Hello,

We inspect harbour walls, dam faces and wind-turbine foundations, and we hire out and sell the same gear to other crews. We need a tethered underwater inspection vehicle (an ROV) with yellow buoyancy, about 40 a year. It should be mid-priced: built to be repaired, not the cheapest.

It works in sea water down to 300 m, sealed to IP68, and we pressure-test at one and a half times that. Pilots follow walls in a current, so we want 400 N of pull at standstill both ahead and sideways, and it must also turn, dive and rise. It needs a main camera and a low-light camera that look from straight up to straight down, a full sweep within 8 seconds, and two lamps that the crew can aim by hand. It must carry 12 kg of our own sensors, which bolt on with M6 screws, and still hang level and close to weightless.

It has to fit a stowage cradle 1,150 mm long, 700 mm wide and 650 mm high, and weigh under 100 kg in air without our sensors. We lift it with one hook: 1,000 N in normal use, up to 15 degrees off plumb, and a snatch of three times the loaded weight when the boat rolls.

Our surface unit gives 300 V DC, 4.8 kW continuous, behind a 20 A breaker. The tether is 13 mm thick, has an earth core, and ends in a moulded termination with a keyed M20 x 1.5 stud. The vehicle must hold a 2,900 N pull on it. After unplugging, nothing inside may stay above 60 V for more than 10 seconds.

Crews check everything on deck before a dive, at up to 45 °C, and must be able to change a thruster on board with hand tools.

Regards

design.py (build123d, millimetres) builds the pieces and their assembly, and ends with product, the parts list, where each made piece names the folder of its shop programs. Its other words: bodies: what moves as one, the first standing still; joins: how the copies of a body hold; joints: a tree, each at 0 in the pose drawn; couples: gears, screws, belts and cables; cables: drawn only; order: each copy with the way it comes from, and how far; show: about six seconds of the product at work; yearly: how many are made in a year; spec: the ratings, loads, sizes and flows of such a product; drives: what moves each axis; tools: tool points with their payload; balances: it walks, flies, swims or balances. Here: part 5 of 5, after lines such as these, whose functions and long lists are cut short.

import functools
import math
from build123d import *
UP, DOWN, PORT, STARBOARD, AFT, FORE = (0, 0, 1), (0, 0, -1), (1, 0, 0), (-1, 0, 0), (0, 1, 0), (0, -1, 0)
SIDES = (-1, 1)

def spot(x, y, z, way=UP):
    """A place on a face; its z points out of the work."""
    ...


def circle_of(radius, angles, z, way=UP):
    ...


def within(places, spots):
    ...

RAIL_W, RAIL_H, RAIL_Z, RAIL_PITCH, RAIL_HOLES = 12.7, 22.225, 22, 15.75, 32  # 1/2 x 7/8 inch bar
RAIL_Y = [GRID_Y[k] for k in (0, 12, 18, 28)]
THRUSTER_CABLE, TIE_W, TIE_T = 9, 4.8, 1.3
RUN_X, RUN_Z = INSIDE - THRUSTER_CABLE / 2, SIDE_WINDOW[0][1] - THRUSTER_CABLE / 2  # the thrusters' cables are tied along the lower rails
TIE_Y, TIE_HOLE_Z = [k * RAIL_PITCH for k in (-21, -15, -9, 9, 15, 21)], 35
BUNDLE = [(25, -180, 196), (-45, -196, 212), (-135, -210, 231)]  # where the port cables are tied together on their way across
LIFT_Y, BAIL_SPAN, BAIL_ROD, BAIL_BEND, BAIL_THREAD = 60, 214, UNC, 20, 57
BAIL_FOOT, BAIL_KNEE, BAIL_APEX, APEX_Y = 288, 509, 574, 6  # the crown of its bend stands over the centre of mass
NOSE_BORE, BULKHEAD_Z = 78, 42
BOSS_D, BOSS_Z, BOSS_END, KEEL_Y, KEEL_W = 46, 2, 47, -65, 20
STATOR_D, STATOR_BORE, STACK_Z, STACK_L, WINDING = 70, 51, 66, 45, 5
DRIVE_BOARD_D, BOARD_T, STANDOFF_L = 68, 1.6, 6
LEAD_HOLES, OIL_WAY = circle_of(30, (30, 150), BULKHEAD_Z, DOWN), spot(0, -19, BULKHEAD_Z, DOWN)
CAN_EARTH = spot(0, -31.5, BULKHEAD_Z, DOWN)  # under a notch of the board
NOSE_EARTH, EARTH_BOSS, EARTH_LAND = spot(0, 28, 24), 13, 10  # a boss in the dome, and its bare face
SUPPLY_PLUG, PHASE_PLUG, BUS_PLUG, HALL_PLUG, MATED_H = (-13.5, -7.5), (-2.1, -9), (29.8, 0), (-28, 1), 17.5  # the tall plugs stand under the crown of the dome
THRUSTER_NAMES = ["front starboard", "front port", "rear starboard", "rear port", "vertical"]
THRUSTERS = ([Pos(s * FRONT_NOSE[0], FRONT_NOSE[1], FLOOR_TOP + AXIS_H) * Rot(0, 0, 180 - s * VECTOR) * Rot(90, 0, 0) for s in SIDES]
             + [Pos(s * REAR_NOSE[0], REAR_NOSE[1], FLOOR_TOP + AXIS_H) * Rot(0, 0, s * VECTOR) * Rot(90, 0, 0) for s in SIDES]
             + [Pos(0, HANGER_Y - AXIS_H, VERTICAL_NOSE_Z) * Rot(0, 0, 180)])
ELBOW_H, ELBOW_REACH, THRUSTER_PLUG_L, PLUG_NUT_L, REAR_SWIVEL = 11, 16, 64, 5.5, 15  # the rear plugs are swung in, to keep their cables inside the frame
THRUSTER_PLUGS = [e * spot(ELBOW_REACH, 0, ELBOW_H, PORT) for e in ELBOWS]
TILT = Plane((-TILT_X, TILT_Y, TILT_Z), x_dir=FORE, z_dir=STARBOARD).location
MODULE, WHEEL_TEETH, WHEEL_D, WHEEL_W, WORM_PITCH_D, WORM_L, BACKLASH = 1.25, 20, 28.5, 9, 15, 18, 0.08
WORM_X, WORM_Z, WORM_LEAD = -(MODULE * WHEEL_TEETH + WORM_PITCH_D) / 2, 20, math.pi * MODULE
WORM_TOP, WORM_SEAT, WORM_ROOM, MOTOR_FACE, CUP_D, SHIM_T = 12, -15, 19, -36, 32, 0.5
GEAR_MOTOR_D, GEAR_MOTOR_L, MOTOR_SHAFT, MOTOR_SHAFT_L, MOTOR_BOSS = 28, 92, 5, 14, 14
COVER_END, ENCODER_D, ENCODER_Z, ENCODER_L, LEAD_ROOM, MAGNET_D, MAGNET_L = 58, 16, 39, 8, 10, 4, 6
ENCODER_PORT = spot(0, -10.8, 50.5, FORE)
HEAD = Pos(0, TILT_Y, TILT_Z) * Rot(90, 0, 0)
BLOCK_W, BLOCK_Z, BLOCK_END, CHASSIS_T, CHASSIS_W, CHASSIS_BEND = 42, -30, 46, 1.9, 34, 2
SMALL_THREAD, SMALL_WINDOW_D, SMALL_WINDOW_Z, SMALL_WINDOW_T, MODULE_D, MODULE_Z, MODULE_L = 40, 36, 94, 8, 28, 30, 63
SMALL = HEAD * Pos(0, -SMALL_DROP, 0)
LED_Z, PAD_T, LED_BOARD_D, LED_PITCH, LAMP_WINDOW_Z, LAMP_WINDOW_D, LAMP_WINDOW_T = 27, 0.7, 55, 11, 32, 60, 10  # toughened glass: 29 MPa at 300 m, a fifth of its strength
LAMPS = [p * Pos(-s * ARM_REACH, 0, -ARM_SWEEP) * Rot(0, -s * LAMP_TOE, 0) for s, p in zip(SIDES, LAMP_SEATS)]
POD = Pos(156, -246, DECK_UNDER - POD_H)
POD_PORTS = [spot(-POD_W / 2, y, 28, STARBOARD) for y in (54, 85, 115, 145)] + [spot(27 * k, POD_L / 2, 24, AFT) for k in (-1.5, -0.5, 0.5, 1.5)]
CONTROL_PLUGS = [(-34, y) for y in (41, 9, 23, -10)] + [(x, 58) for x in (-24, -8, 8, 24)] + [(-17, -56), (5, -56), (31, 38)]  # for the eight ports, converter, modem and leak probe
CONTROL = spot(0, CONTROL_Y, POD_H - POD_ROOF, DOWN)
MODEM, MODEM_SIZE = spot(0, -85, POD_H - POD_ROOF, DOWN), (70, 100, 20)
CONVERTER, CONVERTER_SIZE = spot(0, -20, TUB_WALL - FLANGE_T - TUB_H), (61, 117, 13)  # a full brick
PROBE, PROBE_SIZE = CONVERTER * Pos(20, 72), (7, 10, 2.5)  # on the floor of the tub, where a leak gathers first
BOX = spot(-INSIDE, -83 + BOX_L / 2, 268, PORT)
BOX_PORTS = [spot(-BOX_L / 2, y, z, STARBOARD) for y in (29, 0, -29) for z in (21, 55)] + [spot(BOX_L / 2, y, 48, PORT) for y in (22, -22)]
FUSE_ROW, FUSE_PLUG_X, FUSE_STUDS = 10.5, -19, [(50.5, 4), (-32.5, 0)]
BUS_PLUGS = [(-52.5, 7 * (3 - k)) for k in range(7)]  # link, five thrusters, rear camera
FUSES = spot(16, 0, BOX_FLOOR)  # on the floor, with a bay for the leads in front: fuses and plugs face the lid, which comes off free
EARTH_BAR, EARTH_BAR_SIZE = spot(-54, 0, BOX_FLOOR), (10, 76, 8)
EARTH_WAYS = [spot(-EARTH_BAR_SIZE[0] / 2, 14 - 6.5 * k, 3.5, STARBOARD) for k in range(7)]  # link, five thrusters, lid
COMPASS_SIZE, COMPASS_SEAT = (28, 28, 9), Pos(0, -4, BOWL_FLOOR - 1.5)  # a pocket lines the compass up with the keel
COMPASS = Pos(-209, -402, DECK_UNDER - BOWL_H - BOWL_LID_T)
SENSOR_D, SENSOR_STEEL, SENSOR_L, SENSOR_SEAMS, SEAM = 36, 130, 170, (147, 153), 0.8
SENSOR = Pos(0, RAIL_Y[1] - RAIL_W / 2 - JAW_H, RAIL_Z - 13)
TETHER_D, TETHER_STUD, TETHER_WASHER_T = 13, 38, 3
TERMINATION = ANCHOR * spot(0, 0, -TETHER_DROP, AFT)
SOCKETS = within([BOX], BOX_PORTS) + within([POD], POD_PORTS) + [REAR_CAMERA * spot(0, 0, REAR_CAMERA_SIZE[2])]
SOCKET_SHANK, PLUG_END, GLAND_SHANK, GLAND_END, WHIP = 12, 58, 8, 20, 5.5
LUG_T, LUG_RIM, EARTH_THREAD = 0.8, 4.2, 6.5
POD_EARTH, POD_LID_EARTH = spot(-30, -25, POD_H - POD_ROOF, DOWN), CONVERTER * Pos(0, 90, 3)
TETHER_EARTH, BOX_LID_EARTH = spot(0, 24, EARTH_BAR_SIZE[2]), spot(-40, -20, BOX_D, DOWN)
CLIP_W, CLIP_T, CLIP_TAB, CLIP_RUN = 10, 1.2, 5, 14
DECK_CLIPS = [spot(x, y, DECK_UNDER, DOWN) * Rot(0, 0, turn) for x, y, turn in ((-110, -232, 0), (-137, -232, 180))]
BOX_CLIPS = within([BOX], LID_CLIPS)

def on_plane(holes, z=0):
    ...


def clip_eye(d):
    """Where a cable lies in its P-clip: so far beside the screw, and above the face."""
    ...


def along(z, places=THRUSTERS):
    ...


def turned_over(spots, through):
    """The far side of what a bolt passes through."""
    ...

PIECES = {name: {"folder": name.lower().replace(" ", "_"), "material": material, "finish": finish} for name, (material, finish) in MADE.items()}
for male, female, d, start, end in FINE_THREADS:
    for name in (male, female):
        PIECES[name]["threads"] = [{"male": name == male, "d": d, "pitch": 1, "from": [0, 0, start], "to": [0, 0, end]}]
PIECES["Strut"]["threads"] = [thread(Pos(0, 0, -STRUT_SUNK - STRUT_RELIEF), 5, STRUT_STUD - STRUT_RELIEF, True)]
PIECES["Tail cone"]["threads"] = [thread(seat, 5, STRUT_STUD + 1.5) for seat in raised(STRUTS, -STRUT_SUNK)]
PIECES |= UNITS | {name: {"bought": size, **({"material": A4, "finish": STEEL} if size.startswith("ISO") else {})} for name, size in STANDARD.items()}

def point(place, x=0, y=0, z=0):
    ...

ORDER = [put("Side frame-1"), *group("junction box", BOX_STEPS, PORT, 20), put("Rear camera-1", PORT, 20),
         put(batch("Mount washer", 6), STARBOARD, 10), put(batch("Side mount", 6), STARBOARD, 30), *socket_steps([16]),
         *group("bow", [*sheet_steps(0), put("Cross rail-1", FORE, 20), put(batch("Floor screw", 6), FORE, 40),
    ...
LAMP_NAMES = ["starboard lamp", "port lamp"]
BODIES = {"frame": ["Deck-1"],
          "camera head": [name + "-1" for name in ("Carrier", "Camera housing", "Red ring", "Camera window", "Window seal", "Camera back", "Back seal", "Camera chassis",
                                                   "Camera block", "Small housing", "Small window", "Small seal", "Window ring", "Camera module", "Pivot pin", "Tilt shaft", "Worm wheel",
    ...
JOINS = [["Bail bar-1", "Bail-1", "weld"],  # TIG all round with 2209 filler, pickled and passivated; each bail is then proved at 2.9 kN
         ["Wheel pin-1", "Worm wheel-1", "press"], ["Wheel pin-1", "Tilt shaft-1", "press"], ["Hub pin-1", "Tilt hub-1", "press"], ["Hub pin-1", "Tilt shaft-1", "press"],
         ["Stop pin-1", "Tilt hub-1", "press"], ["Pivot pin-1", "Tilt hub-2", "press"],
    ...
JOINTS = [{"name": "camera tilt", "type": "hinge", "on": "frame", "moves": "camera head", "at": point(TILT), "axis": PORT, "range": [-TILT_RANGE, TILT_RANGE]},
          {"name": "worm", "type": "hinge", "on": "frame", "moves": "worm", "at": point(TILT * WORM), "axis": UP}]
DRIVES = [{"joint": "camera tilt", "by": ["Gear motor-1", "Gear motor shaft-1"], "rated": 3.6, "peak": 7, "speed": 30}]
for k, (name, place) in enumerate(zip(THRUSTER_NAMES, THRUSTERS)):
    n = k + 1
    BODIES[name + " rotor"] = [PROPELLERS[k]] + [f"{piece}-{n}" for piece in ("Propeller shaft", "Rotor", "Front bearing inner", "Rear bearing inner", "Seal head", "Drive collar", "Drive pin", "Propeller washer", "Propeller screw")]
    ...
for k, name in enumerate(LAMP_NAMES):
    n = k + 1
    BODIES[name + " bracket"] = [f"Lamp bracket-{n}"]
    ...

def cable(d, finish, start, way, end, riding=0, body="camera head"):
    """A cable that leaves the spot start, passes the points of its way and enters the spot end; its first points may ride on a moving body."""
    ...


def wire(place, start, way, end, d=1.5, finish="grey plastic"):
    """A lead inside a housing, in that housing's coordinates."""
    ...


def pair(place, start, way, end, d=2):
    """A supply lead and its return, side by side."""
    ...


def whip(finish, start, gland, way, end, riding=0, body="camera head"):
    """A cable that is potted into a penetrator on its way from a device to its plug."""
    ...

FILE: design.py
def thruster_leads(place):
    """Hall, phase, supply, bus and earth leads, in the drive board's coordinates. Those from the nose lie in a service loop round the dome."""
    board, port, top = place * spot(0, 0, BULKHEAD_Z - STANDOFF_L, DOWN), KEEL_Y + SOCKET_SHANK, BOARD_T + MATED_H
    (hall_x, y), (phase_x, _) = [(-hole.position.X, hole.position.Y) for hole in LEAD_HOLES]
    winding = BULKHEAD_Z - STANDOFF_L - STACK_Z + WINDING
    loop = lambda r, z, angles: [tuple(p.position) for p in circle_of(r, angles, z)]
    into = lambda x, y, high: [(x, y, high), (x, y, high - 3)]
    inlet = lambda x: [(x, -38, -1), (x, -31, 2.5), (x, -25, 6.3)]
    lug = lambda s: spot(s * LUG_RIM, NOSE_EARTH.position.Y, BULKHEAD_Z - STANDOFF_L - NOSE_EARTH.position.Z - LUG_T, DOWN)
    return [wire(board, spot(hall_x, y, winding), [(hall_x, y, -STANDOFF_L), (hall_x, y, 6), (-27, 8, 13), *into(*HALL_PLUG, 7)], spot(*HALL_PLUG, BOARD_T), 2),
            *[wire(board, spot(phase_x + 1.6 * k, y, winding), [(phase_x + 1.6 * k, y, -STANDOFF_L), (phase_x + 1.6 * k, y, 4), (20 + 2 * k, 10, 16), (11 + 2 * k, 2, 23),
                                                                (2 + 3 * k, -5, 25), *into(PHASE_PLUG[0] + 3 * k, PHASE_PLUG[1], top)],
                   spot(PHASE_PLUG[0] + 3 * k, PHASE_PLUG[1], BOARD_T), 1.6) for k in (-1, 0, 1)],
            *[wire(board, spot(1.1 * s, port, -1, AFT), [*inlet(1.1 * s), *loop(19 + s, 17, (-60, -15, 30, 75)), *loop(15 + s, 21, (125,)), (-13, 1.5 * s - 1.5, 25),
                                                         *into(SUPPLY_PLUG[0], SUPPLY_PLUG[1] + 1.5 * s, top)],
                   spot(SUPPLY_PLUG[0], SUPPLY_PLUG[1] + 1.5 * s, BOARD_T), 1.6, finish) for s, finish in zip(SIDES, POLES[::-1])],
            wire(board, spot(-3, port, -1, AFT), [*inlet(-3), *loop(24, 14, (230, 185)), *loop(19, 14, (140, 95, 50)), (24, 5, 14), *into(*BUS_PLUG, 7)], spot(*BUS_PLUG, BOARD_T), 2),
            wire(board, spot(3, port, -1, AFT), [*inlet(3), *loop(22, 19.5, (-45, 15)), (14, 23, 11), point(lug(1), -4, 0, 5)], lug(1), 1.6, EARTH),
            wire(board, lug(-1), [point(lug(-1), 4, 0, 5), (-14, 23, 11), *loop(21, 22.5, (170, 230, 290, 350)), *loop(18.5, 20, (45, 90, 135)), *loop(22, 19.5, (195,)),
                                  (-13, -21, 10), (-4, -29, 4), (-LUG_RIM, -31.5, -2)], spot(-LUG_RIM, CAN_EARTH.position.Y, LUG_T - STANDOFF_L), 1.6, EARTH)]


def bundled(y, z):
    """The way of a cable through the bundle's ties, so far off their middle."""
    return [(a + x, b + y, c + z) for a, b, c in BUNDLE for x in (6, 0, -6)]


def clipped(clip, d):
    """The straight way of a cable through its P-clip, from fore to aft."""
    x, z = clip_eye(d)
    return sorted([point(clip, x, k * CLIP_RUN, z) for k in (-1, 0, 1)], key=lambda p: p[1])


def round_to_plug(clip):
    """The way of a thruster's cable forward through its clip on the box's lid, and round to the plug at that height."""
    run = clipped(clip, THRUSTER_CABLE)[::-1]
    return run + [(x, y, run[0][2]) for x, y in ((-180, -113), (-162, -148), (-170, -177), (-196, -187), (-222, -172))]


def marker(lead, first):
    """The heat-shrunk sleeve that tells a thruster's cable, from one point of its way to the next."""
    return {"d": THRUSTER_CABLE + 1, "finish": AMBER, "through": lead["through"][first:first + 2]}


def flank(side, way):
    return [(side * x, y, z) for x, y, z in way]


BLUE, AMBER, DARK, EARTH, POLES = "#2f7fe0 plastic", "#f2c21c plastic", "black rubber", "green-yellow plastic", ("black plastic", "red plastic")
PLUGS, THRUSTER_TAILS = along(PLUG_END, SOCKETS), along(THRUSTER_PLUG_L, THRUSTER_PLUGS)
BOX_PINS, POD_PINS = turned_over(BOX_PORTS, SOCKET_SHANK), turned_over(POD_PORTS, SOCKET_SHANK)
ON_CONTROL = within([CONTROL], on_plane(CONTROL_PLUGS, STANDOFF_L + BOARD_T))
ON_FUSES = FUSES * Pos(0, 0, STANDOFF_L + BOARD_T)
ON_EARTH_BAR = along(2 - EARTH_BAR_SIZE[0], within([EARTH_BAR], EARTH_WAYS))
FRONT_RUN = [(203, -428, 48), (246, -431, 45), (270, -421, 43), (279, -396, RUN_Z)] + [(RUN_X, y, RUN_Z) for y in (*TIE_Y[:3], TIE_Y[2] + 10)]
REAR_RUN = [(208, 436, 46), (252, 428, 43), (279, 390, RUN_Z)] + [(RUN_X, y, RUN_Z) for y in (*TIE_Y[:2:-1], TIE_Y[3] - 10)] + [(252, 90, 50)]
TILT_RUN = [(-72, -190, 298), (-35, -118, 292)]
CAMERA_LOOP = [(-36, -268, 340), (-12, -292, 262), (-28, -298, 192), (-70, -300, 168), (-112, -298, 192), (-126, -292, 250)]
THRUSTER_CABLES = [cable(THRUSTER_CABLE, BLUE, tail, way, end) for tail, end, way in zip(THRUSTER_TAILS, PLUGS[5:0:-1], (
    flank(-1, FRONT_RUN) + [(-279, -116, 45), (-269, -95, 63), (-197, -32, 180), (-187, -28, 210), (-186, -43, 233)] + round_to_plug(BOX_CLIPS[0]),
    FRONT_RUN + [(232, -88, 52), (130, -120, 95), (72, -160, 160), *bundled(0, -THRUSTER_CABLE / 2), (-220, -205, 237)],
    flank(-1, REAR_RUN) + [(-190, 60, 75), (-170, 22, 150), (-180, -26, 240), (-185, -44, 262)] + round_to_plug(BOX_CLIPS[1]),
    REAR_RUN + [(190, 35, 95), (115, -95, 180), (75, -160, 197), *bundled(0, THRUSTER_CABLE / 2), (-220, -205, 262)],
    [(-130, 85, 262), (-135, -20, 275), (-130, -130, 288), (-155, -178, 295), (-200, -180, 297)]))]
# Rails. 300 V, 20 A, floating: from the surface unit down the tether to the fuse board; 15.8 A at rated load. The surface unit has the 20 A breaker and the
#   insulation monitor; they and the stop button open the tether's contactor, which stops all drives.
#   Fuse board -> five 5 A fuses -> blue cables -> drive boards -> phase and Hall leads of each stator.
#   A phase takes 3 A rated, and 8 A peak at low speed. Each drive measures what it draws and holds that to 3.5 A, so the rail carries 18.4 A at most.
#   Braking charges 470 uF on the fuse board; above 345 V the drives let their propellers coast.
#   A diode at the inlet keeps that charge off the tether's pins, and a 4k7 bleeder takes the whole rail (536 uF) below 60 V in 4 s.
#   Each drive board and the converter's input pins have 47k of their own (2.5 W at most), which drain what lies behind a blown fuse in 6 s.
#   Fuse board -> 2 A fuse -> yellow link -> isolated converter in the pod.
# 24 V, 10 A: converter -> control board -> tilt bridge (0.85 A; gear motor and angle sensor), two lamp dimmers (20 V, 0.7 A each; down to 1 W at 50 C, by a thermistor on the back of each LED board), modem, depth sensor (held to 50 mA), leak probe;
#   12 V for both cameras and 5 V for the compass are made there. 12 V and CAN go back through the link to the drive boards and the rear camera, each behind
#   a resettable fuse, and the tether's data pair comes through the link to the modem, which also takes the cameras' video.
#   No copper joins these rails to the 300 V: on each drive board 12 V and CAN cross by an isolated converter and two optocouplers.
# The tether's earth core has its own screw on the box's earth bar; from there a core goes to the pod, to each thruster's nose and can, and to both lids.
CABLES = [
    *THRUSTER_CABLES, marker(THRUSTER_CABLES[1], len(FRONT_RUN) + 2), marker(THRUSTER_CABLES[2], len(REAR_RUN)),
    cable(12, AMBER, PLUGS[0], [(-225, -207, 291), (-150, -225, 266), (-80, -218, 256), (-25, -197, 278)], PLUGS[8]),
    cable(TETHER_D, AMBER, turned_over([TERMINATION], TETHER_STUD)[0], [(-30, 345, 290), (-140, 285, 288), (-220, 231, 290)], PLUGS[6]),
    cable(7, BLUE, PLUGS[16], [(-150, 388, 202), (-170, 305, 240), (-225, 221, 246)], PLUGS[7]),
    whip(DARK, HEAD * spot(0, 16, BLOCK_Z, DOWN), 0, [(-10, -196, 468), (-27, -214, 491), (-46, -240, 466), (-49, -262, 410)] + [(x, y - 3, z) for x, y, z in CAMERA_LOOP]
         + [(-122, -282, 298), (-120, -266, 320), *clipped(DECK_CLIPS[0], WHIP), (-112, -198, 323), (-90, -182, 317), (-35, -162, 302)], PLUGS[9], 9),
    whip(DARK, SMALL * spot(0, 0, MODULE_Z, DOWN), 1, [(-2, -240, 322), (-7, -268, 292)] + [(x, y + 3, z) for x, y, z in CAMERA_LOOP[1:]]
         + [(-130, -280, 298), (-129, -266, 320), *clipped(DECK_CLIPS[1], WHIP), (-122, -196, 323), (-102, -172, 316), (-40, -136, 302)], PLUGS[10], 5),
    cable(13, DARK, spot(*CAMERA_LOOP[1], DOWN), CAMERA_LOOP[2:-1], spot(*CAMERA_LOOP[-1], DOWN)),  # spiral wrap round both camera cables
    whip(DARK, TILT * spot(WORM_X + 10, MOTOR_FACE - GEAR_MOTOR_L - 1, WORM_Z, STARBOARD), 4, TILT_RUN, PLUGS[11]),
    cable(3, DARK, TILT * spot(0, 3, ENCODER_Z + ENCODER_L + 1.5, FORE), [point(TILT * ENCODER_PORT, z=z) for z in (-7, -4, 88, 92)] + [(-102, -280, 304)] + [(x, y, z + 5) for x, y, z in TILT_RUN], PLUGS[11]),
    whip(DARK, COMPASS * COMPASS_SEAT * spot(0, COMPASS_SIZE[1] / 2, 8, AFT), 5, [(-200, -280, 314), (-155, -200, 320), (-110, -110, 298), (-55, -50, 278), (40, -25, 266), (68, 10, 272), (96, 18, 284)], PLUGS[12]),
    cable(WHIP, DARK, SENSOR * Pos(0, 0, SENSOR_L), [(18, -80, 222), (75, -45, 240), (125, 5, 248), (141, 22, 272)], PLUGS[13]),
    whip(BLUE, LAMPS[0] * spot(0, 0, LED_Z, DOWN), 2, [(-222, -295, 228), (-185, -235, 236), *bundled(-6, 0)[::-1], (85, -165, 210), (150, -30, 232), (168, 20, 260)],
         PLUGS[14], 5, LAMP_NAMES[0]),
    whip(BLUE, LAMPS[1] * spot(0, 0, LED_Z, DOWN), 3, [(240, -322, 194), (250, -290, 232), (250, -200, 246), (248, -30, 272), (224, 18, 285)], PLUGS[15], 5, LAMP_NAMES[1]),
    *[lead for t in THRUSTERS for lead in thruster_leads(t)],
    *[wire(BOX, pin, [(-66, pin.position.Y, pin.position.Z + 8), (-42, (pin.position.Y + end.position.Y) / 2, 48), point(end, -10, 0, 28), point(end, z=16)], end, 2, finish)
      for k, pin in enumerate(BOX_PINS[:6]) for s, finish in zip(SIDES, POLES) for end in [ON_FUSES * spot(FUSE_PLUG_X + 4 * s, (2.5 - k) * FUSE_ROW, 0)]],
    *[wire(BOX, pin, [(-66, pin.position.Y, pin.position.Z + 5), point(ON_FUSES, x - 8, y, 15)], ON_FUSES * spot(x, y, 0), 2) for pin, (x, y) in zip(BOX_PINS[:6], BUS_PLUGS)],
    wire(BOX, BOX_PINS[7], [(52, -29, 52), (-20, -24, 50)], ON_FUSES * spot(*BUS_PLUGS[6], 0), 2),
    *[wire(BOX, BOX_PINS[6], [(70, 21, 48), point(ON_FUSES, x, 12, 24)], ON_FUSES * spot(x, y, 0), 3, finish) for (x, y), finish in zip(FUSE_STUDS, POLES[::-1])],
    *[wire(BOX, pin, [(52, 1.3 * pin.position.Y, 54), (20, 1.2 * pin.position.Y, 60), (-20, 20, 64), (-60, 29, 45), (-67, 29, 27)], BOX_PINS[0], 2) for pin in BOX_PINS[6:]],
    *[wire(BOX, pin, [(-72, pin.position.Y, pin.position.Z - 1), point(way, z=13), point(way, z=9)], way, 2, EARTH) for pin, way in zip(BOX_PINS[:6], ON_EARTH_BAR)],
    wire(BOX, BOX_PINS[6], [(45, 24, 52), (-25, 18, 56), (-49, 24, 40)], EARTH_BAR * TETHER_EARTH * Pos(LUG_RIM, 0, LUG_T), 3, EARTH),
    wire(BOX, BOX_LID_EARTH * Pos(-LUG_RIM, 0, LUG_T), [(-25, -22, 71), (10, -12, 71), (12, 14, 71), (-40, 12, 70), (-68, -12, 42), *[point(ON_EARTH_BAR[6], z=z) for z in (13, 9)]],
         ON_EARTH_BAR[6], 2, EARTH),
    wire(POD, POD_PINS[0], [(-30, 20, 24)], POD_EARTH * Pos(0, LUG_RIM, LUG_T), 2, EARTH),
    wire(POD, POD_LID_EARTH * Pos(0, LUG_RIM, LUG_T), [(5, 90, -14), (0, 118, -10), (-22, 95, -8), (-24, 0, -4), (-30, -32, 25)], POD_EARTH * Pos(0, -LUG_RIM, LUG_T), 2, EARTH),
    *[wire(POD, pin, [], plug, 4) for pin, plug in zip(POD_PINS, ON_CONTROL)],
    *[wire(POD, pin, [(-25 + 4 * k, 45, 20)], MODEM * spot(20 - 6 * k, MODEM_SIZE[1] / 2 - 4, MODEM_SIZE[2]), 2.5) for k, pin in enumerate(POD_PINS[:3])],
    *pair(POD, POD_PINS[0], [(-34, 45, 14), (-20, -45, 8)], CONVERTER * spot(-15, -50, CONVERTER_SIZE[2])),
    *pair(POD, CONVERTER * spot(15, 50, CONVERTER_SIZE[2]), [], ON_CONTROL[8]),
    *pair(POD, MODEM * spot(0, 40, MODEM_SIZE[2]), [(0, -26, 18)], ON_CONTROL[9]),
    wire(POD, PROBE * spot(0, PROBE_SIZE[1] / 2, PROBE_SIZE[2] / 2, AFT), [(21, 85, -24), (22, 125, -8), (0, 144, 4), (-22, 125, 10), (-29, 95, 20)], ON_CONTROL[10]),
]

SPIN = [name + " propeller" for name in THRUSTER_NAMES]
product = {
    "name": "Observation ROV with five thrusters",
    "yearly": 40,
    "pieces": PIECES,
    "bodies": BODIES,
    "joins": JOINS,
    "joints": JOINTS,
    "couples": [{"follows": "worm", "drive": "camera tilt", "ratio": -WHEEL_TEETH, "between": ["Worm-1", "Worm wheel-1"]}],
    "drives": DRIVES,
    "tools": [{"on": "Cross rail-3", "at": [0, RAIL_Y[2], RAIL_Z], "payload_kg": 12}],
    "balances": True,
    "cables": CABLES,
    "order": ORDER,
    "show": [{"light": True, "move": {SPIN[4]: -1080, "camera tilt": 70}, "seconds": 1.5},
             {"move": {**dict(zip(SPIN, (-1080, -1080, 1080, 1080, -1440))), "camera tilt": 0}, "seconds": 1.5, "steady": True},
             {"move": {**dict(zip(SPIN, (-2160, 0, 2160, 0, -1800))), "camera tilt": -70}, "seconds": 1.5},
             {"move": {**dict(zip(SPIN, (-1080, 1080, 1080, -1080, -720))), "camera tilt": 0}, "seconds": 1.5}],
    "spec": {"size": [600, 1000, None], "grams": 85000, "volts": 300, "watts": 4800, "ip": 68,
             "loads": [{"on": "Bail-1", "newtons": 1000, "way": UP, "at": [0, APEX_Y, BAIL_APEX - BAIL_ROD / 2]}, {"on": "Termination-1", "newtons": 2900, "way": AFT}]},
}
